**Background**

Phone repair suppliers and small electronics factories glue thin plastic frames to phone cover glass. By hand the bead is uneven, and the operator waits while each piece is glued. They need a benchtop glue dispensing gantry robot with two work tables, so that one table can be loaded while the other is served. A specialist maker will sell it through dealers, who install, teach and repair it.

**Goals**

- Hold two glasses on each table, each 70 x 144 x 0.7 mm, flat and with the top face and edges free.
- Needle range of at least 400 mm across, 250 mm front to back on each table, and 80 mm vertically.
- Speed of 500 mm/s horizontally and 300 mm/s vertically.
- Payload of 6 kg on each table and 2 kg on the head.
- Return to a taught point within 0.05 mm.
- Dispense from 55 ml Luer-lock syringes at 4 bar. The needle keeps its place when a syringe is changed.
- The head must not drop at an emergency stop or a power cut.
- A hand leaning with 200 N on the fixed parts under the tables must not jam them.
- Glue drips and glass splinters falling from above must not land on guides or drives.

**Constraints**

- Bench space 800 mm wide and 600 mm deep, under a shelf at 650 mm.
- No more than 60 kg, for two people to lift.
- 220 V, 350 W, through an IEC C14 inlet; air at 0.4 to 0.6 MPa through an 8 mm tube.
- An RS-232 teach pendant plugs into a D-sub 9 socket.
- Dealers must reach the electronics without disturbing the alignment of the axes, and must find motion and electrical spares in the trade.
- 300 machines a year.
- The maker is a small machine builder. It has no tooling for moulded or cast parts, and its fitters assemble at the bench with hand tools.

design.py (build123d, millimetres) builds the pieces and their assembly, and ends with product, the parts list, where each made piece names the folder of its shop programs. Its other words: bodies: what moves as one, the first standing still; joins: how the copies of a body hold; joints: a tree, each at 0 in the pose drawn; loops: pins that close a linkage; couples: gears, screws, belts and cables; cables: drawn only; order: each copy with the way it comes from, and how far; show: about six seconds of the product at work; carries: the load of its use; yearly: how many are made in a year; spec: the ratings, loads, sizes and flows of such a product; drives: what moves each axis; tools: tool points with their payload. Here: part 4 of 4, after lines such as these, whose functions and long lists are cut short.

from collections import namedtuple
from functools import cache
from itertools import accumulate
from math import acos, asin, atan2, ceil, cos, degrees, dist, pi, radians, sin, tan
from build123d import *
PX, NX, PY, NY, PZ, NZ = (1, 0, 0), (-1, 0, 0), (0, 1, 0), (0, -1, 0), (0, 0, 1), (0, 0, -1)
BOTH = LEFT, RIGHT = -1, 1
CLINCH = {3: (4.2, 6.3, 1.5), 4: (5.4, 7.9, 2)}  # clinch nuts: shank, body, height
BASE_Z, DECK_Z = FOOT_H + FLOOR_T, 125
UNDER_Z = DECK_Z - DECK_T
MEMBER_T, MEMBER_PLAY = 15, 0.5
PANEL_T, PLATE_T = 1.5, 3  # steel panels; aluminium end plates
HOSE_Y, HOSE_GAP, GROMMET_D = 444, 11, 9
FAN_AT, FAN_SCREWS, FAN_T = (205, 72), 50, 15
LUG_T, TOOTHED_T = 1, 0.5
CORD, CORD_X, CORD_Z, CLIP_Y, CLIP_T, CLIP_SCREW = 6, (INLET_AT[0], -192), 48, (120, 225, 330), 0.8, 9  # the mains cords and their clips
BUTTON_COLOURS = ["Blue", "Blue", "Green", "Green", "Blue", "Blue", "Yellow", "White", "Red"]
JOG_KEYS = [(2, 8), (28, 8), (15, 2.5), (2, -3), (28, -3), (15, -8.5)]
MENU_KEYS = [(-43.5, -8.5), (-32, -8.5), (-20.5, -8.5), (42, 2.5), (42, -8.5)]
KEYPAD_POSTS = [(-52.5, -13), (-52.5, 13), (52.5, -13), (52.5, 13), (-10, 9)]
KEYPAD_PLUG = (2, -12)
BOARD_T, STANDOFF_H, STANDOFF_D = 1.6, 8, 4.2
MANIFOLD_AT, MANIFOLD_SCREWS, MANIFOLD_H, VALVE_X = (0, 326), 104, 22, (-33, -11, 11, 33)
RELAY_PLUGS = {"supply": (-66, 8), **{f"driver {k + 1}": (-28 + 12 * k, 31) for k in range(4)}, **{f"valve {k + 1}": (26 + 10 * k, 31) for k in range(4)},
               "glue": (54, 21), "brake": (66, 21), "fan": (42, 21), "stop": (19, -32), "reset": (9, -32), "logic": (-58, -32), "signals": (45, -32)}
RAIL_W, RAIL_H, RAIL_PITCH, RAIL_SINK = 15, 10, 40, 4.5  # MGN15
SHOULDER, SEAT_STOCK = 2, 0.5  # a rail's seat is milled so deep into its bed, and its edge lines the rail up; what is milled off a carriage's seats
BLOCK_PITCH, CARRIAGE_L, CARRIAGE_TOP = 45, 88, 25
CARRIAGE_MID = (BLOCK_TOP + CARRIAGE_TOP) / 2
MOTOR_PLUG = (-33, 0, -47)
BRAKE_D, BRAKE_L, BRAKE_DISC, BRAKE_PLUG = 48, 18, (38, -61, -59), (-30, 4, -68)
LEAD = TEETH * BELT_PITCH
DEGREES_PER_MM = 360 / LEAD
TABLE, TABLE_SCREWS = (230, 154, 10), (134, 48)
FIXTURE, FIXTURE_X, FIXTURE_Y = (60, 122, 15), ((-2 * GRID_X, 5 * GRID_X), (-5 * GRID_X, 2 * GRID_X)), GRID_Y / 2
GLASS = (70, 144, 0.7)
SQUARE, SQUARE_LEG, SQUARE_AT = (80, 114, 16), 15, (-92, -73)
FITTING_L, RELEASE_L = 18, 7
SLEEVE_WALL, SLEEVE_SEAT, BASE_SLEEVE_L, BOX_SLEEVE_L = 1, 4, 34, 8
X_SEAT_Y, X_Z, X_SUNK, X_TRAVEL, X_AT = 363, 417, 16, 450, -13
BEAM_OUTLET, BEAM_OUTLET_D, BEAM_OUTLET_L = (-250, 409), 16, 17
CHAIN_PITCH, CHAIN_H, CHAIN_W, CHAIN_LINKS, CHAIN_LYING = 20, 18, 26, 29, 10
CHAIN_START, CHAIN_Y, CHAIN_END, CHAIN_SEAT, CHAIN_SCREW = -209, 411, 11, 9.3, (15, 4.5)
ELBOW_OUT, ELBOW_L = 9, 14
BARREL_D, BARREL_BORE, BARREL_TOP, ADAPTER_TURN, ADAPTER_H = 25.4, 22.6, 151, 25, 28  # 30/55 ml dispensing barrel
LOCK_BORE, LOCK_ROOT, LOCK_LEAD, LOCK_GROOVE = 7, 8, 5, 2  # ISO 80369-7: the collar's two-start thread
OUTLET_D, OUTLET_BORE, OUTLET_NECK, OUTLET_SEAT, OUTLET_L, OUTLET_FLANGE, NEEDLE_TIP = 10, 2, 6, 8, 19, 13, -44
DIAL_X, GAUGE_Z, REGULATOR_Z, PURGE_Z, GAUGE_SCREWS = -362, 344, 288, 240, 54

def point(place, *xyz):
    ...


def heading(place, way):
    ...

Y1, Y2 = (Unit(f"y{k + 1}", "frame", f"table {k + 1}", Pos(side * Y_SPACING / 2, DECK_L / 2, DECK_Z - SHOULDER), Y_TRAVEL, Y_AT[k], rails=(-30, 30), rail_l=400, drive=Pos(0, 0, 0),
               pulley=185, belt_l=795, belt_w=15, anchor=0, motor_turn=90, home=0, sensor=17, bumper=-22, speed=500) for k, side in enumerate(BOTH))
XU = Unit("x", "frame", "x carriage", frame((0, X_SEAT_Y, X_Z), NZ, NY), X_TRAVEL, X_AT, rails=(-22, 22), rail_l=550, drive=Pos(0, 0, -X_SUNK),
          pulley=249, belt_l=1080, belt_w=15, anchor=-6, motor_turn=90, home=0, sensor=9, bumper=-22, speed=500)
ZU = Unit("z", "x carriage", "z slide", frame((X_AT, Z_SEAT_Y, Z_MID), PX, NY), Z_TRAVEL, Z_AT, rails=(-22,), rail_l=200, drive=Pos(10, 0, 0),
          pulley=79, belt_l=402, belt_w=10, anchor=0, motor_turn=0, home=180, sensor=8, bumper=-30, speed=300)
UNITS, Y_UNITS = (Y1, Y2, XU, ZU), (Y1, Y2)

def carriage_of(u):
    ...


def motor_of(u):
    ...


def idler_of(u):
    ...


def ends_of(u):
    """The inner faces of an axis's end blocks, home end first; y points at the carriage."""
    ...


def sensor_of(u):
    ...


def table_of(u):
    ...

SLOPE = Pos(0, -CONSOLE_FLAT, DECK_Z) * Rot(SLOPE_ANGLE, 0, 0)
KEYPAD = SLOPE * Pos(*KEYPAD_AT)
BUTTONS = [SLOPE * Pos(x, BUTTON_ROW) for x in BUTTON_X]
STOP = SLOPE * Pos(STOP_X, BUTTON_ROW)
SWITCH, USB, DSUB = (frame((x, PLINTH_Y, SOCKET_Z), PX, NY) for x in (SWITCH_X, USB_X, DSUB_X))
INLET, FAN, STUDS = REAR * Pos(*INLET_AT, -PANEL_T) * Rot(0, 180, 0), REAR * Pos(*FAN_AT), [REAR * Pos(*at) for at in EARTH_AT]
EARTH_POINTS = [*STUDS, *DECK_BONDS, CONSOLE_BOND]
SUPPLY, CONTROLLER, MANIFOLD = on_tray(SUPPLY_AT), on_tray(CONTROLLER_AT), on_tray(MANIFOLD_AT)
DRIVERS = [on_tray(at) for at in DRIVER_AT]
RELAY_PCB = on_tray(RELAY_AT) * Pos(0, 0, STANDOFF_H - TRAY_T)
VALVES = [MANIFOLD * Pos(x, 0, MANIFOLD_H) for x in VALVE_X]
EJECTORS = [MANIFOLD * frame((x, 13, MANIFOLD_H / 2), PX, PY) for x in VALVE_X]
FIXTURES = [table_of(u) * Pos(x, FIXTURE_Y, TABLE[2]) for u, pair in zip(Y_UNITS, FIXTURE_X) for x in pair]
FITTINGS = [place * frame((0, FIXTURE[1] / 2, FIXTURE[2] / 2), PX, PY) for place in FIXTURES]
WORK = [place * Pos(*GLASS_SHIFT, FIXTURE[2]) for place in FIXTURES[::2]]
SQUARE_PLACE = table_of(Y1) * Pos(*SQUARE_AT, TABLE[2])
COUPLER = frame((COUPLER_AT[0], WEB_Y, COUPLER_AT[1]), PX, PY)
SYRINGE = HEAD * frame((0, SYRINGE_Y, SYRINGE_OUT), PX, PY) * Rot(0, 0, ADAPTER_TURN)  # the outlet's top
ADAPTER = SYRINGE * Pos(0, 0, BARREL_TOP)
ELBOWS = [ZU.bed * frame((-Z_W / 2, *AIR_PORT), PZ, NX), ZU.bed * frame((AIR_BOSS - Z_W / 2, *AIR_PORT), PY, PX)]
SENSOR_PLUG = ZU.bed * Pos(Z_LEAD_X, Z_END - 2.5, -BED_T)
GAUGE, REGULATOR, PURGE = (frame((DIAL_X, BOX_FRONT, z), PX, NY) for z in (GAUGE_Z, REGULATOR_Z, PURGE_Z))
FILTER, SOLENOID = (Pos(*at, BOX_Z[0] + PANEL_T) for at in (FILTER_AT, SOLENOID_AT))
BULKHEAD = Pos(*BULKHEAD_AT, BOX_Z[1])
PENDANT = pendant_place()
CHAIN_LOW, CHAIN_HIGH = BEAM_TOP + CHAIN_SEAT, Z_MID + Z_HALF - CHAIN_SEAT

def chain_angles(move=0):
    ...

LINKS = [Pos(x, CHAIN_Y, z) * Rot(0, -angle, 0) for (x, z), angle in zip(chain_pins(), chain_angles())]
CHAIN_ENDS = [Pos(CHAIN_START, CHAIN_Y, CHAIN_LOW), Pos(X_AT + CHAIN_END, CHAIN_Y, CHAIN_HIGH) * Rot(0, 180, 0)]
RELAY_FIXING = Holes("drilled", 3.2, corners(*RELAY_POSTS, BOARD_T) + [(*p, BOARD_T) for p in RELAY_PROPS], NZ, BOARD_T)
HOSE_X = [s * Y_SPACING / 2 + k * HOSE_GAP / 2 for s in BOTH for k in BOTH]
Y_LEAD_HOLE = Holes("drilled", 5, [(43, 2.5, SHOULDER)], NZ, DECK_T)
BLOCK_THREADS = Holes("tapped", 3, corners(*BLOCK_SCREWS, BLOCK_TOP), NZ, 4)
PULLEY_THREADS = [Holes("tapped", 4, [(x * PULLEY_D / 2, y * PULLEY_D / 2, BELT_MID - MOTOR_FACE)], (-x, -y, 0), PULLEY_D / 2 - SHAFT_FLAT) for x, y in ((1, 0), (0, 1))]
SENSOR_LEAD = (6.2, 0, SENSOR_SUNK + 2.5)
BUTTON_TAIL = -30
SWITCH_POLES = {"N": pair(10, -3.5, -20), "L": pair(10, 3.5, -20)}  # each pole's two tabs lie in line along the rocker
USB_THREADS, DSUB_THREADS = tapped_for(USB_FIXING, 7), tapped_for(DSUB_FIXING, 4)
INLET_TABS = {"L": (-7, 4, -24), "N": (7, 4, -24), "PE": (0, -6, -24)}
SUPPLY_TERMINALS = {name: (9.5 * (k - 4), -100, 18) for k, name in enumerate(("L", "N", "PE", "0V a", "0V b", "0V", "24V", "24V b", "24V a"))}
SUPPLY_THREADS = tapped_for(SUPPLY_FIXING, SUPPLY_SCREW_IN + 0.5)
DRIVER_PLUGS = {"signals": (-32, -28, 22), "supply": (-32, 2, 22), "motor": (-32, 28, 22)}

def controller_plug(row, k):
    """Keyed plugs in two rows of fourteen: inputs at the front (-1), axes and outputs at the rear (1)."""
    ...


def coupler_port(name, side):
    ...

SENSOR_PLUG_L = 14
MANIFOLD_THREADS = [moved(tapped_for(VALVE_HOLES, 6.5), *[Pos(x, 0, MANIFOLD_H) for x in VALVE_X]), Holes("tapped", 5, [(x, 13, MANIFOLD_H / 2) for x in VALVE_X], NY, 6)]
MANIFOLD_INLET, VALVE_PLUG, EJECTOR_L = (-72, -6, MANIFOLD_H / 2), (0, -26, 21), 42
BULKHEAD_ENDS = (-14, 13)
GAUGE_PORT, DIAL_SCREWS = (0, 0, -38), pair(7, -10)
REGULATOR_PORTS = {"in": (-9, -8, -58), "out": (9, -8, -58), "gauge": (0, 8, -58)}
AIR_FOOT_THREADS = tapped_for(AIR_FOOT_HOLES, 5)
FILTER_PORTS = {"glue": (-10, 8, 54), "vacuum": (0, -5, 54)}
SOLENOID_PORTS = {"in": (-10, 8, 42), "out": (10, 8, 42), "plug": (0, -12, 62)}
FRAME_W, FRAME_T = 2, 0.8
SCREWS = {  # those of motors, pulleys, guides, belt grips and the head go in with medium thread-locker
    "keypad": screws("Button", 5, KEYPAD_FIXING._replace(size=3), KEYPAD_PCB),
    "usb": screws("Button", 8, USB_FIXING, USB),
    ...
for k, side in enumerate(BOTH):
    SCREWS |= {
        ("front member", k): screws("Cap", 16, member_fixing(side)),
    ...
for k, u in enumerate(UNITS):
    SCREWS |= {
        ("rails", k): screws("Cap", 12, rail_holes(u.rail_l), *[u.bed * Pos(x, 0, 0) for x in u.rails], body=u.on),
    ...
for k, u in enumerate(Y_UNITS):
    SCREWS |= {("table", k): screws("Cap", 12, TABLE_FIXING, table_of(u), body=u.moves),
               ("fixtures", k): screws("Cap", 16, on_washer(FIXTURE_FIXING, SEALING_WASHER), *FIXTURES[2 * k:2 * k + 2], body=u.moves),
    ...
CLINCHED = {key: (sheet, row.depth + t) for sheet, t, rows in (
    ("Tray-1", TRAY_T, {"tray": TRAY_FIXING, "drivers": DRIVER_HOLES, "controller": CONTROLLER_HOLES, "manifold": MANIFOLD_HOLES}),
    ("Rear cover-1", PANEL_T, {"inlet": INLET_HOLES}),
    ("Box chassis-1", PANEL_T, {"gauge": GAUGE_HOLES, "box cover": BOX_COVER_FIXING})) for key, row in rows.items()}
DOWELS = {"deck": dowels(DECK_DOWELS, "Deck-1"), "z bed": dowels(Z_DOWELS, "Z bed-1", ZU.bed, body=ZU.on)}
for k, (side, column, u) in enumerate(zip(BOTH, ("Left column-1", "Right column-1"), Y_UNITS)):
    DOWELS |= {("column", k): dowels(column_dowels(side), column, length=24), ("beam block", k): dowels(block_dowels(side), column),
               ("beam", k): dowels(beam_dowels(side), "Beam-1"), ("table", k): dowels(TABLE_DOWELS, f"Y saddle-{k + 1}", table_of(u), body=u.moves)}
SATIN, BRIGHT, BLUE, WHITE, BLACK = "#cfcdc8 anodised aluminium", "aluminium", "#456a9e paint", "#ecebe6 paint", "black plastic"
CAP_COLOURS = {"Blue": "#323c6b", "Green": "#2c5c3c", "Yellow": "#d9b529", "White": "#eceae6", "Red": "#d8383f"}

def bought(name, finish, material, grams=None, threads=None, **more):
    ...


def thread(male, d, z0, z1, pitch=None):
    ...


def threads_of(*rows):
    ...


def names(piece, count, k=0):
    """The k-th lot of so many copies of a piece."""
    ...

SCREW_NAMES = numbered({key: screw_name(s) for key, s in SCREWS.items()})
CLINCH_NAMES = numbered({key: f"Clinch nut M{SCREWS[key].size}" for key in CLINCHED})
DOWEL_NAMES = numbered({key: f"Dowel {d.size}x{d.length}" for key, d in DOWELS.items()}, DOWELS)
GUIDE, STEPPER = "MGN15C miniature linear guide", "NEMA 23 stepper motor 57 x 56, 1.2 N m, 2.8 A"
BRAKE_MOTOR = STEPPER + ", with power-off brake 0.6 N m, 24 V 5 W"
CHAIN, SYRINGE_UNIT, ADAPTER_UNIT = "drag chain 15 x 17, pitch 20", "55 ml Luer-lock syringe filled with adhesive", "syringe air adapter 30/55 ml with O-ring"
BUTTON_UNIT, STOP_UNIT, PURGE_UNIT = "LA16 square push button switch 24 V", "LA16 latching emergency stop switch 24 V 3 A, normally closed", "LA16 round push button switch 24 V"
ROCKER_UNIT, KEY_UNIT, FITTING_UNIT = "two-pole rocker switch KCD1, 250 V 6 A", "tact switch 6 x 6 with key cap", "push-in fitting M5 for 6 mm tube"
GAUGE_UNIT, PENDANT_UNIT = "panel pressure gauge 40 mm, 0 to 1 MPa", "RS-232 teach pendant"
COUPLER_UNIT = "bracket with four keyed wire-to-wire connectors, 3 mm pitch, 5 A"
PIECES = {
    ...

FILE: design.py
    "Bearing outer ring": {"bought": "BEARING 695"},
    "E-clip": {"bought": "DIN6799 4"},
    **{f"Dowel {d.size}x{d.length}": {"bought": f"ISO2338 {d.size}x{d.length}"} for d in DOWELS.values()},
    "Standoff": {"bought": "STANDOFF M3x8"},
    **{f"Clinch nut M{size}": {"bought": f"CLINCH M{size}"} for size in CLINCH},
    "Port insert": {"bought": "INSERT M5x10"},
    "Slider washer": {"bought": "ISO7089 M4"},
    "Box washer": {"bought": "ISO7089 M3"},
    "Sealing washer": bought("nylon sealing washer 4.1 x 7 x 0.8", "white plastic", "PA6"),
    "Fan nut": {"bought": "ISO4032 M3"},
    "Earth stud": {"bought": "STUD M4x10"},
    "Earth nut": {"bought": "ISO4032 M4"},
    "Earth lug": bought("tinned ring terminal M4", "tin", "copper"),
    "Cord clip": bought("nylon P-clip for a 6 mm cord", "white plastic", "PA6"),
    "Cord grommet": bought("rubber sleeve grommet for a 6 mm cord", "black rubber", "rubber"),
    "Harness coupler": bought(COUPLER_UNIT, BLACK, "PA6"),
    "Coupler contact": bought(COUPLER_UNIT, "brass", "brass"),
    "Sensor plug": bought("keyed three-pole wire-to-wire connector with push mount", "white plastic", "PA6"),
    "Toothed washer": bought("toothed lock washer DIN 6797 for M4", "zinc steel", "steel"),
    "Hose grommet": bought("rubber grommet for a 6 mm tube", "black rubber", "rubber"),
    "Beam grommet": bought("rubber sleeve grommet for a 16 mm hole", "black rubber", "rubber"),
    **{f"{where} cable sleeve": bought(f"neoprene cable sleeving 22 mm, cut {length} long", "black rubber", "rubber") for where, length in (("Base", BASE_SLEEVE_L), ("Box", BOX_SLEEVE_L))},
    "Foot": bought("rubber machine foot 25 x 20 with M8 stud", "black rubber", "rubber", 20, thread(True, 8, 0, 12)),
    "Slot strip": bought("cover strip for an 8 mm T-slot", "#8d8f8c plastic", "PVC", flexible=True),
    **{rail: bought(GUIDE, "steel", "steel") for rail in ("X rail", "Y rail", "Z rail")},
    "Guide block": bought(GUIDE, "steel", "steel", 59, threads_of(BLOCK_THREADS)),
    "Stepper motor": bought(STEPPER, "black paint", "steel", 560),
    "Motor rotor": bought(STEPPER, "steel", "steel", 190),
    "Z motor": bought(BRAKE_MOTOR, "black paint", "steel", 560),
    "Z motor rotor": bought(BRAKE_MOTOR, "steel", "steel", 205),
    "Z brake": bought(BRAKE_MOTOR, "zinc steel", "steel", 190),
    **{piece: bought(f"HTD 3M timing pulley without hub, 20 teeth, bore 8, for a {u.belt_w} mm belt", BRIGHT, "aluminium", None, threads_of(*PULLEY_THREADS))
       for piece, u in (("Pulley", XU), ("Z pulley", ZU))},
    "Idler": bought("HTD 3M idler pulley, 20 teeth, for a 15 mm belt and two 695", BRIGHT, "aluminium"),
    **{f"{u.name[0].upper()} belt": bought(f"endless timing belt HTD {u.belt_l}-3M, {u.belt_w} wide", "black rubber", "rubber") for u in (XU, Y1, ZU)},
    "Home sensor": bought("slotted photo sensor 24 V with lead", BLACK, "PBT", 2),
    "Bumper": bought("polyurethane bumper 10 x 10, 95 Shore A, with M3 stud", "black rubber", "polyurethane rubber", None, thread(True, 3, 0, -5)),
    **{piece: bought(CHAIN, "#1c1c1c plastic", "PA6") for piece in ("Chain link", "Chain fixed end", "Chain moving end")},
    "Push button": bought(BUTTON_UNIT, BLACK, "PC", 8, thread(True, 16, 0, -12, 1)),
    **{f"{name} button cap": bought(BUTTON_UNIT, f"{colour} plastic", "PC") for name, colour in CAP_COLOURS.items()},
    "Emergency stop": bought(STOP_UNIT, BLACK, "PC", 10, thread(True, 16, 0, -12, 1)),
    "Stop mushroom": bought(STOP_UNIT, "#e0222d plastic", "PC"),
    "Purge button": bought(PURGE_UNIT, BLACK, "PC", 8, thread(True, 16, 0, -12, 1)),
    "Purge cap": bought(PURGE_UNIT, "#14b045 plastic", "PC"),
    "Panel nut": bought("panel nut M16 x 1", BLACK, "PA6", None, thread(False, 16, 0, 4, 1)),
    "Power switch": bought(ROCKER_UNIT, BLACK, "PA6", 7),
    "Power rocker": bought(ROCKER_UNIT, "#b01820 plastic", "PC"),
    "USB socket": bought("USB-A panel socket", BLACK, "PVC", 10, threads_of(USB_THREADS)),
    "Pendant socket": bought("D-sub 9 panel socket", BLACK, "PBT", 8, threads_of(DSUB_THREADS)),
    "Jack post": bought("D-sub jack post M3", "chrome", "brass", None, thread(True, 3, 0, -7)),
    "Jog key": bought(KEY_UNIT, "#6fb6dc plastic", "PC"),
    "Menu key": bought(KEY_UNIT, "#e08350 plastic", "PC"),
    "Display": bought("three-digit seven-segment display, common anode", "#4a4243 plastic", "PC"),
    "Keypad lamp": bought("red LED 3 mm on its spacer", "#6b4a48 plastic", "PC"),
    "Power supply": bought("enclosed power supply LRS-350-24, 220 V to 24 V 14.6 A", BRIGHT, "aluminium", 760, threads_of(SUPPLY_THREADS)),
    "Stepper driver": bought("stepper driver DM542, 20 to 50 V, 4.2 A peak", "black paint", "aluminium", 280),
    "Controller": bought("four-axis dispensing motion controller 24 V 6 W", "grey paint", "steel", 480),
    "Mains inlet": bought("IEC C14 mains inlet socket 250 V with 4 A fuse", BLACK, "PA6", 20),
    "Fan": bought("fan 60 x 60 x 15, 24 V 2 W", BLACK, "PBT", 35),
    "Valve manifold": bought("four-station valve manifold with push-in inlet", BRIGHT, "aluminium", None, threads_of(*MANIFOLD_THREADS)),
    "Vacuum valve": bought("3/2 solenoid valve 24 V 2.5 W", "grey plastic", "PBT", 38),
    "Ejector": bought("in-line vacuum ejector, M5 to 6 mm tube", "white plastic", "PBT", 8, thread(True, 5, 0, -4)),
    "Hose fitting": bought(FITTING_UNIT, "chrome", "brass", None, thread(True, 5, 0, -5)),
    "Release ring": bought(FITTING_UNIT, "#2440c8 plastic", "acetal"),
    "Elbow": bought("swivel push-in elbow M5 for 4 mm tube", "#2440c8 plastic", "PBT", 4, thread(True, 5, 0, -4)),
    "Bulkhead": bought("push-in bulkhead union for 4 mm tube", "chrome", "brass", None, thread(True, 12, 0, BULKHEAD_ENDS[0], 1)),
    "Bulkhead nut": bought("panel nut M12 x 1", "chrome", "brass", None, thread(False, 12, 0, 4, 1)),
    "Gauge case": bought(GAUGE_UNIT, "chrome", "steel", 70),
    "Gauge flange": bought(GAUGE_UNIT, "black paint", "steel"),
    "Gauge dial": bought(GAUGE_UNIT, "#d5d5da paint", "aluminium"),
    "Gauge pointer": bought(GAUGE_UNIT, "black paint", "aluminium"),
    "Gauge window": bought(GAUGE_UNIT, "clear", "acrylic"),
    "Regulator": bought("panel air regulator AR2000 with push-in fittings", BLACK, "aluminium", 200, thread(True, 30, -PANEL_T, 11, 1.5)),
    "Regulator nut": bought("panel ring nut M30 x 1.5", "#e0303c plastic", "acetal", None, thread(False, 30, 0, 10, 1.5)),
    "Air filter": bought("air filter 5 micron with sight bowl, drain, bracket and push-in fittings", "grey paint", "aluminium", 190, threads_of(AIR_FOOT_THREADS)),
    "Glue solenoid": bought("3/2 dispensing solenoid valve 24 V 4 W with push-in fittings", "grey paint", "aluminium", 150, threads_of(AIR_FOOT_THREADS)),
    "Thumb screw": bought("knurled thumb screw M4 x 8", "stainless steel", "stainless steel", None, thread(True, 4, 8, 0)),
    "Syringe barrel": bought(SYRINGE_UNIT, "clear", "PP"),
    "Adhesive": bought(SYRINGE_UNIT, "#161b22 plastic", "resin"),
    "Syringe piston": bought(SYRINGE_UNIT, "#3a4256 plastic", "HDPE"),
    "Air adapter": bought(ADAPTER_UNIT, "#1f8a58 plastic", "acetal"),
    "Adapter seal": bought(ADAPTER_UNIT, "black rubber", "rubber NBR"),
    "Needle": bought("Luer-lock dispensing needle 19 G", "stainless steel", "stainless steel"),
    "Pendant case": bought(PENDANT_UNIT, "#4b4f52 plastic", "ABS", 380),
    "Pendant screen": bought(PENDANT_UNIT, "#33332f plastic", "glass"),
    "Pendant face": bought(PENDANT_UNIT, "#85858c plastic", "PC"),
    "Pendant jog keys": bought(PENDANT_UNIT, "#5fa3c7 plastic", "silicone"),
    "Pendant edit keys": bought(PENDANT_UNIT, "#bd6a45 plastic", "silicone"),
    "Cover glass": bought("phone cover glass, the work", "clear", "glass", prop=True),
    "Phone frame": bought("phone glass frame, the work", BLACK, "PC", prop=True),
}

# ================================================================ bodies and joints
RAILS = [names("Y rail", 2), names("Y rail", 2, 1), names("X rail", 2), names("Z rail", 1)]
BLOCKS = [names("Guide block", 4, k)[:2 * len(u.rails)] for k, u in enumerate(UNITS)]
PULLEYS, BELTS = [*names("Pulley", 3), "Z pulley-1"], ["Y belt-1", "Y belt-2", "X belt-1", "Z belt-1"]
CARRIAGES = ["Y saddle-1", "Y saddle-2", "X carriage-1", "Z slide-1"]
MOTORS = [[f"Stepper motor-{n}", f"Motor rotor-{n}"] for n in (1, 2, 3)] + [["Z motor-1", "Z motor rotor-1", "Z brake-1"]]
STANDOFFS = names("Standoff", len(KEYPAD_POSTS) + len(RELAY_FIXING.at))
KEYPAD_STANDOFFS, RELAY_STANDOFFS = STANDOFFS[:len(KEYPAD_POSTS)], STANDOFFS[len(KEYPAD_POSTS):]
CAPS = [f"{c} button cap-{BUTTON_COLOURS[:k + 1].count(c)}" for k, c in enumerate(BUTTON_COLOURS)]
KEYS = names("Jog key", len(JOG_KEYS)) + names("Menu key", len(MENU_KEYS))
GAUGE_PARTS, PENDANT_PARTS, SYRINGE_PARTS, ADAPTER_PARTS = ([f"{piece}-1" for piece, p in PIECES.items() if p.get("bought") == unit]
                                                            for unit in (GAUGE_UNIT, PENDANT_UNIT, SYRINGE_UNIT, ADAPTER_UNIT))
ROLLING = range(CHAIN_LYING, CHAIN_LINKS)
LINK_BODIES = [f"link {k + 1}" if k in ROLLING else "frame" for k in range(CHAIN_LINKS)]


def chain_bends(move):
    """How far each rolling link is bent against the one before it."""
    angles = chain_angles(move)
    return {k: angles[k] - angles[k - 1] for k in ROLLING}


BODIES = {
    "frame": ["Deck-1"],
    **{u.moves: [f"Table-{k + 1}", f"Cover glass-{k + 1}", f"Phone frame-{k + 1}", *names("Vacuum fixture", 2, k), *names("Hose fitting", 2, k), *names("Release ring", 2, k),
                 *names("Port insert", 2, k), *names("Sealing washer", 4, k)] for k, u in enumerate(Y_UNITS)},
    XU.moves: ["Z bed-1", "Z cover-1", "Z top cap-1", "Z bottom cap-1", "Z hood-1", "Chain moving end-1", "Z brake-1", "Sensor plug-1", *names("Z end block", 2), *names("Elbow", 2)],
    ZU.moves: ["Tool plate-1", "Syringe bracket-1", "Syringe ring-1", "Outlet clamp-1", "Thumb screw-1", "Outlet-1", "Lock collar-1", "Needle-1", *names("Z cheek", 2), *SYRINGE_PARTS, *ADAPTER_PARTS],
    "pendant": PENDANT_PARTS,
    "square": ["Locating square-1"],
    **{LINK_BODIES[k]: [f"Chain link-{k + 1}"] for k in ROLLING},
}
JOINTS, COUPLES, DRIVES = [], [], []
JOINS = [
    *[[name, "Console-1", "press"] for name in KEYPAD_STANDOFFS], *[[name, "Tray-1", "press"] for name in RELAY_STANDOFFS],
    *[[name, "Keypad board-1", "solder"] for name in (*KEYS, "Display-1", "Keypad lamp-1")],
    *[[name, DOWELS[key].seat, "press"] for key, lot in DOWEL_NAMES.items() for name in lot],
    *[[name, "Front member-1", "press"] for name in names("Cord grommet", 2)], ["Sensor plug-1", "Z bed-1", "snap"],
    *[[name, CLINCHED[key][0], "press"] for key, lot in CLINCH_NAMES.items() for name in lot], *[[f"Port insert-{n}", f"Vacuum fixture-{n}", "press"] for n in range(1, 5)],
    *[[name, "Rear member-1", "press"] for name in names("Hose grommet", 4)], ["Beam grommet-1", "Beam-1", "press"],
    ["Base cable sleeve-1", "Left base side-1", "press"], ["Box cable sleeve-1", "Left column-1", "press"],
    *[[f"Release ring-{n}", f"Hose fitting-{n}", "press"] for n in range(1, 5)],  # captive on its fitting, where it slides to free the tube
    ["Keypad film-1", "Console-1", "glue"], ["Keypad overlay-1", "Keypad film-1", "glue"], ["Power switch-1", "Console-1", "snap"],
    *[[name, "Rear cover-1", "press"] for name in names("Earth stud", 3)], ["Lock collar-1", "Outlet-1", "press"],
    ["Slot strip-1", "Left base side-1", "snap"], ["Slot strip-2", "Right base side-1", "snap"],
    ["Syringe barrel-1", "Outlet-1", "press"], ["Needle-1", "Outlet-1", "press"],  # Luer cones, wedged tight by their lock threads
    ["Adapter seal-1", "Syringe barrel-1", "press"],  # the O-ring only seals; the adapter's hooks hold it under the barrel's flange
    ["Gauge flange-1", "Gauge case-1", "press"], ["Gauge pointer-1", "Gauge case-1", "press"],
    # In a run the vacuum holds the glass down; the frame is tacked to it with tape
    *[join for k in (1, 2) for join in ([f"Cover glass-{k}", f"Vacuum fixture-{2 * k - 1}", "rests"], [f"Phone frame-{k}", f"Cover glass-{k}", "glue"])],
]
PULL = 2 * pi * 1000 / LEAD  # newtons in the belt for each N m of the motor
HOLDING_TORQUE, RUNNING_TORQUE = 1.2, 0.75
for k, u in enumerate(UNITS):
    n, rotor, idler, spindle = k + 1, f"{u.name} rotor", f"{u.name} idler", heading(u.bed, PZ)
    BODIES[u.on] += [*RAILS[k], BELTS[k], *names("Bearing inner ring", 2, k), *names("Bumper", 2, k), *names("Slider washer", 2, k),
                     MOTORS[k][0], *[f"{piece}-{n}" for piece in ("Tension slider", "Jack block", "Idler pin", "Idler spacer", "E-clip", "Home sensor")]]
    BODIES[u.moves] += [CARRIAGES[k], *BLOCKS[k], f"Belt anchor-{n}", f"Belt clamp-{n}", f"Home flag-{n}"]
    BODIES |= {rotor: [MOTORS[k][1], PULLEYS[k]], idler: [f"Idler-{n}", *names("Bearing outer ring", 2, k)]}
    JOINTS += [{"name": u.name, "type": "slide", "on": u.on, "moves": u.moves, "at": point(carriage_of(u), u.rails[0], 0, RAIL_H), "axis": heading(u.bed, PY),
                "range": [-u.travel / 2 - u.at, u.travel / 2 - u.at]},
               {"name": rotor, "type": "hinge", "on": u.on, "moves": rotor, "at": point(motor_of(u), 0, 0, 0), "axis": spindle},
               {"name": idler, "type": "hinge", "on": u.on, "moves": idler, "at": point(idler_of(u), 0, 0, 0), "axis": spindle}]
    COUPLES += [{"follows": rotor, "drive": u.name, "ratio": DEGREES_PER_MM, "between": [PULLEYS[k], f"Belt anchor-{n}"], "belt": BELTS[k]},
                {"follows": idler, "drive": rotor, "between": [f"Idler-{n}", PULLEYS[k]], "belt": BELTS[k]}]
    DRIVES += [{"joint": u.name, "by": MOTORS[k][:2], "rated": int(RUNNING_TORQUE * PULL), "peak": int(HOLDING_TORQUE * PULL), "speed": u.speed, "brake": u is ZU}]
    JOINS += [[f"Idler pin-{n}", f"Tension slider-{n}", "press"], *[[ring, f"Idler-{n}", "press"] for ring in names("Bearing outer ring", 2, k)]]
for key, s in SCREWS.items():
    BODIES[s.body] += SCREW_NAMES[key]
for key, d in DOWELS.items():
    BODIES[d.body] += DOWEL_NAMES[key]
CHAIN_BEND = 35
JOINTS += [{"name": LINK_BODIES[k], "type": "hinge", "on": LINK_BODIES[k - 1], "moves": LINK_BODIES[k], "at": point(LINKS[k], 0, 0, 0), "axis": NY,
            "range": [-bend, CHAIN_BEND - bend], "limp": True} for k, bend in chain_bends(0).items()]
PENDANT_AWAY = 260
JOINTS += [{"name": "pendant", "type": "slide", "on": "frame", "moves": "pendant", "at": point(PENDANT, 0, 0, 0), "axis": [-0.8, -0.6, 0], "range": [0, PENDANT_AWAY], "loose": True}]
SQUARE_GAP = Vector(point(SQUARE_PLACE, SQUARE_LEG, SQUARE_LEG, 0)) - Vector(point(FIXTURES[0], -FIXTURE[0] / 2, -FIXTURE[1] / 2, 0))
# The square is carried from fixture to fixture by hand
JOINTS += [{"name": "square", "type": "slide", "on": Y1.moves, "moves": "square", "at": point(SQUARE_PLACE, 0, 0, 0), "axis": tuple(SQUARE_GAP.normalized()),
            "range": [-SQUARE_GAP.length, 20], "loose": True}]


# ================================================================ order of assembly
def put(what, way, travel=60, **more):
    return [{"put": [what] if isinstance(what, str) else list(what), "from": way, "travel": travel, **more}]


def screw_in(*keys):
    return [step for key in keys for step in put(SCREW_NAMES[key], heading(SCREWS[key].places[0], PZ), SCREWS[key].length + 25)]


def clinch(*keys):
    return [step for key in keys for step in put(CLINCH_NAMES[key], heading(SCREWS[key].places[0], NZ), 20)]

def pin(key):
    return put(DOWEL_NAMES[key], heading(DOWELS[key].places[0], PZ), 30)


def earth(way, *numbers):
    """The toothed washer goes under the lug, where it bites the bare metal."""
    return put([f"Toothed washer-{n}" for n in numbers], way) + put([f"Earth lug-{n}" for n in numbers], way)


def aside(name, steps, way, travel):
    return [{"group": name, "steps": steps}] + put(f"@{name}", way, travel)


def fit_drive(k):
    """Motor and tensioner from behind the bed. The belt is clamped to its anchor on the bench, hooked loose over the pulley,
    and goes onto the backed-off pin with the idler already in its loop; then it is tensioned."""
    u, n = UNITS[k], k + 1
    out, back, across = heading(u.bed, PZ), heading(u.bed, NZ), heading(u.bed, PX)
    inner, outer = names("Bearing inner ring", 2, k), names("Bearing outer ring", 2, k)
    motor = put(MOTORS[k], out) + put(PULLEYS[k], out) + screw_in(("hub", k, 0), ("hub", k, 1))
    idler = put(f"Idler-{n}", out) + put([inner[0], outer[0]], back) + put(f"Idler spacer-{n}", out) + put([inner[1], outer[1]], out)
    belt = idler + [{"put": [BELTS[k]], "in_place": "wound"}] + put(f"Belt anchor-{n}", out) + put(f"Belt clamp-{n}", across) + screw_in(("clamp", k))
    return (aside(f"{u.name} motor", motor, back, 130) + screw_in(("motor", k))
            + aside(f"{u.name} slider", put(f"Tension slider-{n}", out) + put(f"Idler pin-{n}", out), back, 130) + put(names("Slider washer", 2, k), back) + screw_in(("slider", k))
            + aside(f"{u.name} belt", belt, out, 60) + put(f"E-clip-{n}", heading(u.bed, PY), 25)
            + put(f"Jack block-{n}", back, 130) + screw_in(("jack block", k), ("jack", k)))


def fit_guides(k):
    """The rails with their blocks, each pushed against the edge of its seat, and the carriage."""
    u, n = UNITS[k], k + 1
    out = heading(u.bed, PZ)
    steps = [step for j, rail in enumerate(RAILS[k]) for step in put([rail, *BLOCKS[k][2 * j:2 * j + 2]], out)]
    covered = [name for name, place in zip(SCREW_NAMES["rails", k], SCREWS["rails", k].places) if abs((carriage_of(u).inverse() * place).position.Y) < CARRIAGE_L / 2 + 2]
    pushes = [2 * CARRIAGE_L] * 2 if u in Y_UNITS else [-BLOCK_PITCH, BLOCK_PITCH]  # the blocks are run along to reach the screws under them
    steps += put([name for name in SCREW_NAMES["rails", k] if name not in covered], out)
    steps += put(covered, out, aside={name: tuple(Vector(heading(u.bed, PY)) * push) for name, push in zip(BLOCKS[k], 2 * pushes)})
    carriage = put(CARRIAGES[k], out) + put(f"Home flag-{n}", heading(ends_of(u)[0], NY)) + screw_in(("flag", k))
    if u is ZU:
        carriage += put("Z cheek-1", PX) + put("Z cheek-2", NX) + screw_in(("cheek", 0), ("cheek", 1))
    return steps + aside(f"{u.name} runner", carriage, out, 90) + screw_in(("blocks", k), ("anchor", k))


def fit_stops(k, j):
    """The bumper, and at the home end the sensor, on an end block."""
    way = heading(ends_of(UNITS[k])[j], PY)
    return put(f"Bumper-{2 * k + j + 1}", way, 20) + (put(f"Home sensor-{k + 1}", way, 20) + screw_in(("sensor", k)) if j == 0 else [])


def fit_y_unit(k):
    steps = fit_drive(k) + fit_guides(k)
    for j in (0, 1):
        steps += aside(f"y end {2 * k + j + 1}", put(f"Y end block-{2 * k + j + 1}", PZ) + fit_stops(k, j), PZ, 60) + screw_in(("y block", k, j))
    steps += put(f"Y cover-{k + 1}", PZ)
    for j, way in enumerate((NY, PY)):
        steps += put(f"Y end plate-{2 * k + j + 1}", way) + screw_in(("y plate", k, j), ("y cover", k, j))
    return steps


def fit_table(k):
    steps = pin(("table", k)) + put(f"Table-{k + 1}", PZ) + screw_in(("table", k))
    for n in (2 * k + 1, 2 * k + 2):
        steps += aside(f"fixture {n}", put(f"Vacuum fixture-{n}", PZ) + put(f"Port insert-{n}", PY) + put([f"Hose fitting-{n}", f"Release ring-{n}"], PY), PZ, 40)
    return steps + put(names("Sealing washer", 4, k), PZ, 30) + screw_in(("fixtures", k))


OUT_OF_SLOPE, INTO_SLOPE = heading(SLOPE, PZ), heading(SLOPE, NZ)
HANDS = [(0, "Left", NX, PX), (1, "Right", PX, NX)]
CONSOLE_STEPS = (
    put("Console-1", NY) + put(KEYPAD_STANDOFFS, OUT_OF_SLOPE)
    + aside("keypad", put("Keypad board-1", OUT_OF_SLOPE) + put([*KEYS, "Display-1", "Keypad lamp-1"], OUT_OF_SLOPE), INTO_SLOPE, 110) + screw_in("keypad")
    + put("Keypad film-1", OUT_OF_SLOPE) + put("Keypad overlay-1", OUT_OF_SLOPE)
    + [step for k, cap in enumerate(CAPS) for step in put([f"Push button-{k + 1}", cap], OUT_OF_SLOPE)]
    + put(["Emergency stop-1", "Stop mushroom-1"], OUT_OF_SLOPE) + put(names("Panel nut", 10), INTO_SLOPE, 90)
    + put(["Power switch-1", "Power rocker-1"], NY) + [{"put": ["USB socket-1", "Pendant socket-1"], "path": [[0, 10, 0], [0, 0, 8], [0, 60, 0]]}]
    + screw_in("usb") + put(names("Jack post", 2), NY) + earth(PY, 7) + screw_in("console bond") + put("Front member-1", PY) + screw_in("console") + put(names("Cord grommet", 2), PY)
    + [step for k, hand, out, _ in HANDS for step in put(f"{hand} console cap-1", out) + screw_in(("console cap", k))])
TRAY_STEPS = (
    put("Tray-1", PZ) + put(RELAY_STANDOFFS, NZ) + clinch("tray", "drivers", "controller", "manifold")
    + put("Power supply-1", PZ) + screw_in("supply") + put(names("Stepper driver", 4), PZ) + screw_in("drivers")
    + put("Controller-1", PZ) + screw_in("controller") + put("Relay board-1", PZ) + screw_in("relay board")
    + aside("valve bank", put("Valve manifold-1", PZ) + put(names("Vacuum valve", 4), PZ) + screw_in("valves") + put(names("Ejector", 4), PY), PZ, 60)
    + screw_in("manifold") + put("Floor-1", NZ) + screw_in("tray"))
REAR_STEPS = (put("Rear cover-1", PY) + clinch("inlet") + put(names("Earth stud", 3), PY) + earth(NY, 1, 2, 3) + put(names("Earth nut", 3), NY)
              + put("Mains inlet-1", PY) + screw_in("inlet") + put("Fan-1", NY) + screw_in("fan") + put(names("Fan nut", 4), NY))
BEAM_STEPS = (put("Beam-1", PZ) + put("Beam grommet-1", PZ) + fit_drive(2) + fit_guides(2) + put(["Harness coupler-1", *names("Coupler contact", 4)], PY) + screw_in("coupler") + pin(("beam", 0)) + pin(("beam", 1))
              + [step for k, hand, out, _ in HANDS for step in aside(f"beam end {k + 1}", put(f"{hand} beam block-1", out) + fit_stops(2, k), out, 60) + screw_in(("beam", k))]
              + put("Beam cover-1", NY) + screw_in("beam cover"))
Z_BED_STEPS = (put("Z bed-1", NY)
               + [step for j in (0, 1) for step in aside(f"z end {j + 1}", put(f"Z end block-{j + 1}", NY) + fit_stops(3, j), NY, 60) + screw_in(("z block", j))]
               + fit_drive(3) + put("Sensor plug-1", PY) + pin("z bed"))
HOOD_STEPS = (put("Z hood-1", PZ) + put("Elbow-1", NX) + put("Elbow-2", PX, 20)
              + aside("z lid", put("Z top cap-1", PZ) + put("Chain moving end-1", NZ) + screw_in(("chain", 1)), PZ, 60) + screw_in("z hood"))
HOLDER_STEPS = put("Syringe bracket-1", NY) + put(["Syringe ring-1", "Outlet clamp-1"], NY) + screw_in("ring", "outlet clamp")
TWIST = {"lead": LOCK_LEAD, "at": point(SYRINGE, 0, 0, 0)}
SYRINGE_STEPS = (put("Outlet-1", PZ) + put("Lock collar-1", NZ) + put("Needle-1", NZ, 8, **TWIST) + put(SYRINGE_PARTS, PZ, 8, **TWIST)
                 + put(ADAPTER_PARTS, PZ, 30, turn={"at": point(ADAPTER, 0, 0, 0), "axis": PZ, "angle": 90}))
BOX_STEPS = (put("Box chassis-1", NY) + clinch("gauge", "box cover") + put(GAUGE_PARTS, NY) + screw_in("gauge") + put("Regulator-1", PY, 160) + put("Regulator nut-1", NY)
             + put(["Purge button-1", "Purge cap-1"], NY) + put("Panel nut-11", PY, 120) + put("Bulkhead-1", PZ) + put("Bulkhead nut-1", NZ, 20)
             + [{"put": ["Air filter-1"], "path": [[0, 0, 50], [-100, 0, 0]]}] + put("Glue solenoid-1", NX, 100) + screw_in("air feet"))
DECK_STEPS = (put("Deck-1", PZ) + pin("deck") + earth(NZ, 4, 5, 6) + screw_in("deck bonds") + put(names("Cord clip", 3), NZ) + screw_in("clips")
              + fit_y_unit(0) + fit_y_unit(1))
ORDER = (
    put("Rear member-1", PY) + put(["Left base side-1", "Right base side-1"], NY) + screw_in("rear member") + put(names("Slot strip", 2), PZ) + put(names("Hose grommet", 4), PZ)
    + aside("deck", DECK_STEPS, PZ, 120) + screw_in("deck")
    + [step for k, hand, out, into in HANDS for step in aside(f"column {k + 1}", put(f"{hand} column-1", out) + pin(("column", k)) + pin(("beam block", k)), out, 60)
       + put(names("Nut bar", 2, k), into, 40) + screw_in(("column", k))]
    + put("Base cable sleeve-1", PX, 40) + put("Box cable sleeve-1", NX)  # the loom and the box's hose are drawn down the open column
    + fit_table(0) + fit_table(1)
    + aside("bridge", BEAM_STEPS, PZ, 60)
    + [step for k, hand, out, _ in HANDS for step in screw_in(("beam block", k)) + put(f"{hand} beam cap-1", out) + screw_in(("beam cap", k))
       + put(f"{hand} top plate-1", PZ) + screw_in(("top plate", k))]
    + aside("z unit", Z_BED_STEPS, NY, 120) + screw_in("z bed") + fit_guides(3)
    + put("Z cover-1", NY) + screw_in("z cover")
    + put("Z bottom cap-1", NZ, 30) + screw_in(("z cap", 1)) + aside("hood", HOOD_STEPS, PZ, 120) + screw_in(("z cap", 0))
    + put("Chain fixed end-1", PZ) + screw_in(("chain", 0)) + [{"put": [link], "in_place": "opened"} for link in names("Chain link", CHAIN_LINKS)]  # bought in one length and snapped to its ends
    + aside("pressure box", BOX_STEPS, NX, 60) + screw_in("box") + put("Box cover-1", PY, 130) + screw_in("box cover")
    + put(names("Box washer", 3), PY) + screw_in("box stay")
    + put("Beam back cover-1", PY) + screw_in("back cover")  # loom and chain leads are plugged together behind it
    + aside("electrics", TRAY_STEPS, NZ, 120) + screw_in("floor") + put(names("Foot", 4), NZ)  # all leads are plugged in before the tray is raised
    + aside("rear panel", REAR_STEPS, PY, 60) + screw_in("rear cover")
    + aside("front panel", CONSOLE_STEPS, NY, 80) + screw_in(("front member", 0), ("front member", 1))  # these four screws open the way to boards, fuses, tray and Y tensioners
    + put("Tool plate-1", NY) + screw_in("tool plate") + aside("syringe holder", HOLDER_STEPS, NY, 60) + screw_in("bracket")
    + aside("syringe", SYRINGE_STEPS, PZ, 340) + put("Thumb screw-1", NY) + screw_in("outlet")
    + put(names("Cover glass", 2), PZ, 30) + put(names("Phone frame", 2), PZ, 30) + put("Locating square-1", PZ, 30) + put(PENDANT_PARTS, (-0.8, -0.6, 0), PENDANT_AWAY))


# ================================================================ cables and tubes
def run(d, *corner_points, body="frame"):
    """Points and directions along straight runs, with a bend of a little over three diameters at each corner."""
    p = [Vector(c) for c in corner_points]
    ways = [(b - a).normalized() for a, b in zip(p, p[1:])]
    through = [(p[0], ways[0])]
    for corner, a, b in zip(p[1:], ways, ways[1:]):
        back = 3.2 * d * tan(radians(a.get_angle(b)) / 2)
        if (corner - a * back - through[-1][0]).dot(a) > 0.5:
            through.append((corner - a * back, a))
        through.append((corner + b * back, b))
    if (p[-1] - through[-1][0]).dot(ways[-1]) < 0.5:
        through.pop()
    return [[body, tuple(at), tuple(way)] for at, way in through + [(p[-1], ways[-1])]]


def cable(d, colour, through):
    return {"d": d, "finish": f"{colour} plastic", "through": through}


def lead(d, colour, *corner_points):
    return cable(d, colour, run(d, *corner_points))


def both_leads(d, start, *corner_points):
    """Out and return, side by side from one pair of terminals to the other."""
    *between, end = corner_points
    apart = d / 2 + 0.5
    return [lead(d, colour, shifted(start, x=s * apart), *[shifted(p, x=s * apart, z=s * d / 2) for p in between], shifted(end, x=s * apart))
            for s, colour in zip(BOTH, ("red", "black"))]


def rise(plug, level):
    """From a plug on the tray straight up to the level at which its lead runs."""
    return [plug, (*plug[:2], level)]


def drop(plug, level):
    return rise(plug, level)[::-1]


def jumper(d, colour, start, end, level):
    return lead(d, colour, *rise(start, level), *drop(end, level))


def relay(name):
    return point(RELAY_PCB, *RELAY_PLUGS[name], BOARD_T)


def control(row, k):
    return point(CONTROLLER, *controller_plug(row, k))


def driver(k, name):
    return point(DRIVERS[k], *DRIVER_PLUGS[name])


def supply(name):
    return point(SUPPLY, *SUPPLY_TERMINALS[name])


def from_console(place, tail=BUTTON_TAIL):
    """From behind the sloping panel back through the front member's window."""
    x, y, z = point(place, 0, 0, -42)
    return [point(place, 0, 0, tail), (x, y, z), (x, MEMBER_T + 8, z)]


def up_column(x, y, z):
    """From inside the base through the side's window into the left column's duct."""
    return [(-228, 372, z), (-228, y, z), (x, y, z)]


def along_chain(y):
    return [[body, point(place, CHAIN_PITCH / 2, y - CHAIN_Y, 0), heading(place, PX)] for body, place in zip(LINK_BODIES, LINKS)]


def motor_plug(u, y=0):
    return point(motor_of(u), MOTOR_PLUG[0] - 4.5 * (y == 0), y, MOTOR_PLUG[2])


def coupler(name, side):
    return point(COUPLER, *coupler_port(name, side))


def to_coupler(name, x, y, level):
    """The loom's way from the base up the left column to the coupler in the beam."""
    port = coupler(name, LEFT)
    return [*up_column(x, y, level), (x, y, port[2]), port]


def turn_back(name, y):
    """Out of the coupler's right side and round behind it."""
    port = coupler(name, RIGHT)
    return [port, shifted(port, x=20), (port[0] + 20, y, port[2])]


def to_head(d, name, behind, level, *corner_points):
    """A lead of the drag chain: from the coupler out of the beam's top, along its lane and into the Z hood."""
    lane, x = CHAIN_LANES[name], BEAM_OUTLET[0]
    y = min(lane, BEAM_OUTLET[1] + 4)
    return cable(d, "black", run(d, *turn_back(name, behind), (x + 55, behind, level), (x, y, level), (x, y, CHAIN_LOW), (CHAIN_START - CHAIN_PITCH, lane, CHAIN_LOW))
                 + along_chain(lane) + run(d, (CHAIN_EXIT, lane, CHAIN_HIGH), (corner_points[0][0], lane, CHAIN_HIGH), *corner_points, body=ZU.on))


def mains_cord(way, starts, ends):
    """A sheathed two-core cord along a way; each core runs on alone only to its terminals."""
    return [lead(CORD, "grey", *way)] + [lead(WIRE, colour, *starts[pole], *[shifted(p, x=s * WIRE / 2) for p in way], *ends[pole])
                                         for s, pole, colour in ((LEFT, "N", "blue"), (RIGHT, "L", "brown"))]


def off_tab(place, tab):
    return [point(place, *tab), point(place, *shifted(tab, z=-6))]


def shifted(at, x=0, y=0, z=0):
    return at[0] + x, at[1] + y, at[2] + z


CORE, WIRE, SIGNAL, TUBE, POWER, HOSE = 1.5, 2.4, 3, 4, 5, 6
DUCT_X, DUCT_ROWS, DUCT_LEVELS = (-303, -296, -289.5), (405.7, 410.3), (62, 69, 75.5)
CHAIN_LANES = {"brake": 404.2, "motor": 408.4, "air": 413.2, "z sensor": 417}
CHAIN_EXIT = X_AT + CHAIN_END - CHAIN_PITCH + 4
BUTTON_INPUTS = [relay("reset") if colour == "Yellow" else control(-1, k + 2) for k, colour in enumerate(BUTTON_COLOURS)]
INLET_LUG, SUPPLY_LUG, FRAME_LUG, DECK_LUG, FRONT_LUG, ZERO_LUG, CONSOLE_LUG = (point(place, 0, 12, TOOTHED_T + 4) for place in EARTH_POINTS)

# Rails: 220 V, 3.4 A at most, from the inlet (4 A fuse) through the two-pole rocker to the supply, in sheathed cords (H05VV-F 2 x 0.75), clipped under the deck.
#   Earth: one wire to a lug, one lug to a point. The inlet has its own stud; further wires bond supply, deck, console and 0 V.
#   24 V 14.6 A from the supply to the relay board, which gives
#   - 24 V switched (7.5 A fuse) by two stop relays in series and a precharge resistor: four DM542 drivers (4.2 A peak, about 1.5 A drawn each);
#   - 24 V steady (2 A fuse): controller, fan, four vacuum valves;
#   - 24 V held, through the emergency stop's closed contact and a latch that the yellow button sets: the relays' coils, the glue solenoid and the Z brake.
#     At a stop the syringe vents and the brake (63 N at the belt, against 28 N with the payload) closes at once; the relays follow 0.1 s later.
#     The controller reads both relays back, and starts no run if one has stuck.
#   5 V 0.5 A from the controller: keypad board, USB and pendant sockets.
# Motors Y1, Y2, X, Z (2.8 A a phase): drivers 1 to 4, by 4 x 0.5 mm2; X up the left column, Z on through the coupler and the drag chain, with its brake (0.2 A) and sensor.
#   The chain's leads unplug at both ends; their small coupler plugs pass the chain and the beam's grommet.
# Home sensors, buttons, keypad and purge button: controller inputs, the yellow button by way of the relay board. Step, direction and enable: controller to each driver.
# Valves and brake: controller outputs, through the relay board's transistors. The brake is let go only while the Z driver holds, and closes when the drivers have less than 20 V.
# The axes run open loop, without encoders.
# Leads are drawn by their shortest ways, without the ties that bundle them and the slack that lets console, tray and rear cover come out
CLIPPED_Z = UNDER_Z - CLIP_T - CORD / 2
CABLES = [
    *mains_cord([(CORD_X[0], y, z) for y, z in ((412, 79), (398, 79), (374, CLIPPED_Z), (98, CLIPPED_Z), (36, CORD_Z), (-3, CORD_Z))],
                {pole: off_tab(INLET, tab) for pole, tab in INLET_TABS.items()}, {pole: off_tab(SWITCH, tabs[0])[::-1] for pole, tabs in SWITCH_POLES.items()}),
    *mains_cord([(CORD_X[1], y, z) for y, z in ((-3, CORD_Z), (45, CORD_Z), (85, 68), (108, 68))],
                {pole: off_tab(SWITCH, tabs[1]) for pole, tabs in SWITCH_POLES.items()}, {"N": drop(supply("N"), 66), "L": drop(supply("L"), 76)}),
    lead(WIRE, "green", point(INLET, *INLET_TABS["PE"]), shifted(point(INLET, *INLET_TABS["PE"]), y=-12), shifted(INLET_LUG, y=-30), INLET_LUG),
    lead(WIRE, "green", SUPPLY_LUG, shifted(SUPPLY_LUG, y=-40), (SUPPLY_LUG[0], 370, 72), *drop(supply("PE"), 72)),
    lead(WIRE, "green", FRAME_LUG, shifted(FRAME_LUG, y=-20), *drop(DECK_LUG, 96)),
    lead(WIRE, "green", *rise(FRONT_LUG, 96), shifted(CONSOLE_LUG, x=-12, y=45, z=-9), shifted(CONSOLE_LUG, y=20), CONSOLE_LUG),
    lead(WIRE, "green", *rise(supply("0V a"), 78), *drop(ZERO_LUG, 94)),
    jumper(SIGNAL, "red", supply("24V"), shifted(relay("supply"), y=2), 86),
    jumper(SIGNAL, "black", supply("0V"), shifted(relay("supply"), y=-2), 82),
    *both_leads(CORE, *rise(relay("logic"), 66), *drop(control(1, 13), 66)),
    jumper(TUBE, "grey", relay("signals"), control(1, 12), 71),
    *both_leads(CORE, *from_console(STOP), *drop(relay("stop"), 75)),
    *both_leads(CORE, *rise(relay("fan"), 100), (FAN_AT[0], 410, 101), point(FAN, 0, 29, FAN_T)),
    *[core for k, place in enumerate(BUTTONS) for core in both_leads(CORE, *from_console(place), *drop(BUTTON_INPUTS[k], 72 + 3 * (k % 3)))],
    lead(TUBE, "grey", *from_console(KEYPAD * Pos(*KEYPAD_PLUG), -STANDOFF_H - BOARD_T), *drop(control(-1, 0), 70)),
    *[lead(TUBE, "black", point(place, 0, 0, tail), point(place, 0, 0, tail - 5), point(place, 0, 14, -66), *drop(control(-1, k), level))
      for place, tail, k, level in ((USB, -26, 11, 68), (DSUB, -14, 12, 68))],
]
for k in range(4):
    out = point(EJECTORS[k], 0, 0, EJECTOR_L)
    level = 64 if abs(VALVE_X[k]) > 20 else 74
    CABLES += [*both_leads(WIRE, *rise(relay(f"driver {k + 1}"), 80), *drop(driver(k, "supply"), 80)),
               jumper(TUBE, "grey", control(1, 7 + k), driver(k, "signals"), 77),
               *both_leads(CORE, *rise(relay(f"valve {k + 1}"), 104), *drop(point(VALVES[k], *VALVE_PLUG), 104)),
               cable(HOSE, "black", run(HOSE, out, shifted(out, y=12), (1.6 * VALVE_X[k], HOSE_Y, level), (HOSE_X[k], HOSE_Y, level), (HOSE_X[k], HOSE_Y, DECK_Z + 4))
                     + [["frame", (HOSE_X[k] + 1.5, HOSE_Y, DECK_Z + (24, 30, 20, 27)[k]), ((0, 0.55, 0, 0.25)[k], 0, 1)], [UNITS[k // 2].moves, point(FITTINGS[k], 0, 0, FITTING_L), NY]])]
for k, u in enumerate(Y_UNITS):
    plug, hole = motor_plug(u), point(ends_of(u)[0], *Y_LEAD_HOLE.at[0])
    CABLES += [lead(POWER, "black", *rise(driver(k, "motor"), 85), shifted(plug, y=-45, z=18), shifted(plug, y=-6, z=6), plug),
               lead(SIGNAL, "black", point(sensor_of(u), *SENSOR_LEAD), shifted(hole, z=CARRIAGE_MID - SHOULDER), shifted(hole, z=-20), shifted(hole, y=16, z=-34),
                    *drop(control(-1, (1, 13)[k]), 88))]
X_PLUG, Z_PLUG, X_SENSOR, Z_SENSOR = motor_plug(XU), motor_plug(ZU, 8), point(sensor_of(XU), 0, 3.5, 2), point(sensor_of(ZU), *SENSOR_LEAD)
Z_SENSOR_PLUG = point(SENSOR_PLUG, 0, 0, -SENSOR_PLUG_L)
AIR_IN, AIR_OUT = (point(place, ELBOW_L, 0, ELBOW_OUT) for place in reversed(ELBOWS))
GLUE_AIR, VACUUM_AIR = (point(FILTER, *FILTER_PORTS[name]) for name in ("glue", "vacuum"))
REG_IN, REG_OUT, REG_GAUGE = (point(REGULATOR, *p) for p in REGULATOR_PORTS.values())
SOL_IN, SOL_OUT, SOL_PLUG = (point(SOLENOID, *p) for p in SOLENOID_PORTS.values())
GAUGE_IN, PURGE_TABS = point(GAUGE, *GAUGE_PORT), point(PURGE, 0, 0, BUTTON_TAIL)
UNDER_LID, OVER_LID = (point(BULKHEAD, 0, 0, z) for z in BULKHEAD_ENDS)
FRONT_ROW, BACK_ROW = DUCT_ROWS
CABLES += [
    # the loom in the left column
    lead(POWER, "black", *rise(driver(2, "motor"), 90), (-228, 300, 85), *up_column(DUCT_X[2], FRONT_ROW, DUCT_LEVELS[2]), (DUCT_X[2], FRONT_ROW, 393), (-265, 409, 393),
         (-90, 409, 393), shifted(X_PLUG, x=-60), X_PLUG),
    lead(SIGNAL, "black", *rise(control(1, 0), 92), (-222, 300, 84), *up_column(DUCT_X[2], BACK_ROW, DUCT_LEVELS[2]), (DUCT_X[2], BACK_ROW, 399), (-268, 412, 399), (-240, 434, 399),
         *reversed(turn_back("x sensor", 434))),
    lead(POWER, "black", *rise(driver(3, "motor"), 96), (-228, 310, 91), *to_coupler("motor", DUCT_X[1], FRONT_ROW, DUCT_LEVELS[1])),
    lead(SIGNAL, "black", *rise(control(1, 1), 96), (-216, 300, 80), *to_coupler("z sensor", DUCT_X[1], BACK_ROW, DUCT_LEVELS[1])),
    lead(SIGNAL, "black", *rise(relay("brake"), 101), (-228, 340, 92), *to_coupler("brake", DUCT_X[1] + 3, BACK_ROW + 2, DUCT_LEVELS[1] + 3)),
    # from the coupler on: X home sensor, Z motor, brake and Z home sensor
    lead(SIGNAL, "black", X_SENSOR, shifted(X_SENSOR, y=6), (-285, 366, X_SENSOR[2]), (-285, 409, X_SENSOR[2]), (-262, 409, 404), coupler("x sensor", LEFT)),
    to_head(POWER, "motor", 442, 432, *drop(shifted(Z_PLUG, x=-2), CHAIN_HIGH)),
    to_head(SIGNAL, "brake", 431, 438, *drop(point(motor_of(ZU), *BRAKE_PLUG), CHAIN_HIGH)),
    to_head(SIGNAL, "z sensor", 449, 438, shifted(Z_SENSOR_PLUG, y=10), Z_SENSOR_PLUG),
    cable(SIGNAL, "black", run(SIGNAL, point(SENSOR_PLUG, 0, 0, -3), (Z_SENSOR_PLUG[0], *Z_SENSOR[1:]), Z_SENSOR, body=ZU.on)),
    # pressure box: solenoid, purge button, and air down to the valve manifold
    *both_leads(CORE, *rise(relay("glue"), 107), (-228, 326, 95), *up_column(DUCT_X[0], BACK_ROW, DUCT_LEVELS[0]), (DUCT_X[0], BACK_ROW, 148), (-325, BACK_ROW, 148),
                (-325, BACK_ROW, 185), *drop(SOL_PLUG, 185)),
    *both_leads(CORE, *rise(control(1, 2), 100), (-210, 300, 76), *up_column(DUCT_X[0] + 3.5, BACK_ROW, DUCT_LEVELS[0] + 3.5), (DUCT_X[0] + 3.5, BACK_ROW, 143), (-321, BACK_ROW, 143),
                (-321, BACK_ROW, PURGE_Z), shifted(PURGE_TABS, y=30), PURGE_TABS),
    lead(HOSE, "blue", *rise(VACUUM_AIR, 234), (-329, FRONT_ROW, 234), (-343, FRONT_ROW, 144), *reversed([*up_column(DUCT_X[0], FRONT_ROW, DUCT_LEVELS[0])[2:], (DUCT_X[0], FRONT_ROW, 144)]),
         (-200, FRONT_ROW, DUCT_LEVELS[0]), (-180, 358, 49), (-110, 358, 49), shifted(point(MANIFOLD, *MANIFOLD_INLET), x=-24), point(MANIFOLD, *MANIFOLD_INLET)),
    # glue air: filter, regulator, gauge, solenoid, lid, drag chain, hood, syringe
    lead(TUBE, "blue", *rise(GLUE_AIR, REG_IN[2]), REG_IN),
    lead(TUBE, "blue", REG_GAUGE, shifted(REG_GAUGE, y=16), shifted(GAUGE_IN, y=36), GAUGE_IN),
    lead(TUBE, "blue", REG_OUT, shifted(REG_OUT, y=16), shifted(REG_OUT, y=16, z=-30), *drop(SOL_IN, 215)),
    lead(TUBE, "black", *rise(SOL_OUT, 215), (-345, 428, 280), *drop(UNDER_LID, 340)),
    cable(TUBE, "black", [["frame", OVER_LID, PZ], ["frame", (-334, 436, 439), (0.8, 0.1, 0.55)], ["frame", (-283, 437, 471), (1, -0.15, 0.28)],
                          ["frame", (CHAIN_START - 24, CHAIN_LANES["air"], 478), PX]] + along_chain(CHAIN_LANES["air"])
          + run(TUBE, (CHAIN_EXIT, CHAIN_LANES["air"], CHAIN_HIGH), (AIR_IN[0], CHAIN_LANES["air"], CHAIN_HIGH), *drop(AIR_IN, CHAIN_HIGH), body=ZU.on)),
    cable(TUBE, "#e6e4e2", [[ZU.on, AIR_OUT, NY], [ZU.on, (X_AT - 66, 282, 542), (0.1, -1, 0.3)], [ZU.on, (X_AT - 41, 248, 537), (0.7, -0.5, -0.5)],
                            [ZU.moves, point(ADAPTER, 0, 0, ADAPTER_H), NZ]]),
]

NEEDLE = point(SYRINGE, 0, 0, NEEDLE_TIP)
BEAD_GAP, CHAIN_STEP = 0.5, 5


def glue_cycle():
    moves = [({u.name: (1 if u.home else -1) * u.travel / 2 - u.at for u in UNITS}, 0.6)]
    for u, other, place in zip(Y_UNITS, reversed(Y_UNITS), WORK):
        bead = [point(place, i * (GLASS[0] - FRAME_W) / 2, j * (GLASS[1] - FRAME_W) / 2, GLASS[2] + FRAME_T + BEAD_GAP) for i, j in ((-1, 1), (-1, -1), (1, -1), (1, 1), (-1, 1))]
        over = [{"x": x - NEEDLE[0], u.name: NEEDLE[1] - y} for x, y, _ in bead]
        moves += [({**over[0], other.name: 0}, 0.6), ({"z": bead[0][2] - NEEDLE[2]}, 0.3), *[(corner, 0.4) for corner in over[1:]], ({"z": 0}, 0.3)]
    show = [{"move": {"pendant": PENDANT_AWAY, "square": -SQUARE_GAP.length}, "seconds": 0.6}, {"move": {"square": 0}, "seconds": 0.3}]
    now = {u.name: 0 for u in UNITS}
    for goal, seconds in moves + [({"x": 0, Y2.name: 0}, 0.4)]:
        count = max(1, ceil(abs(goal.get("x", now["x"]) - now["x"]) / CHAIN_STEP))
        for step in range(1, count + 1):
            pose = {name: value + (goal.get(name, value) - value) * step / count for name, value in now.items()}
            rolled = {LINK_BODIES[k]: bend - chain_bends(0)[k] for k, bend in chain_bends(pose["x"]).items()}
            show.append({"move": pose | rolled, "seconds": seconds / count, "steady": True})
        now = pose
    return show


product = {
    "name": "Twin-table benchtop glue dispensing robot",
    "yearly": 300,
    "pieces": PIECES,
    "bodies": BODIES,
    "joins": JOINS,
    "joints": JOINTS,
    "loops": [{"between": [LINK_BODIES[-1], XU.moves], "at": point(CHAIN_ENDS[1], 0, 0, 0), "axis": PY}],
    "couples": COUPLES,
    "drives": DRIVES,
    "tools": [{"on": "Needle-1", "at": NEEDLE, "payload_kg": 2}, *[{"on": f"Table-{k + 1}", "at": point(table_of(u), 0, 0, TABLE[2]), "payload_kg": 6} for k, u in enumerate(Y_UNITS)]],
    "carries": [{"on": [table], "newtons": 60} for table in names("Table", 2)],
    # The supply rails, and the driver, input and cable of each motor, sensor, button, valve and fan, are listed above CABLES.
    "cables": CABLES,
    "order": ORDER,
    "show": glue_cycle(),
    "spec": {"grams": 48000, "volts": 220, "watts": 350,
             "flows": [{"of": "adhesive", "bar": 4, "in": point(SYRINGE, 0, 0, 1), "out": point(SYRINGE, 0, 0, NEEDLE_TIP + 1), "bore": 0.6}]},
}
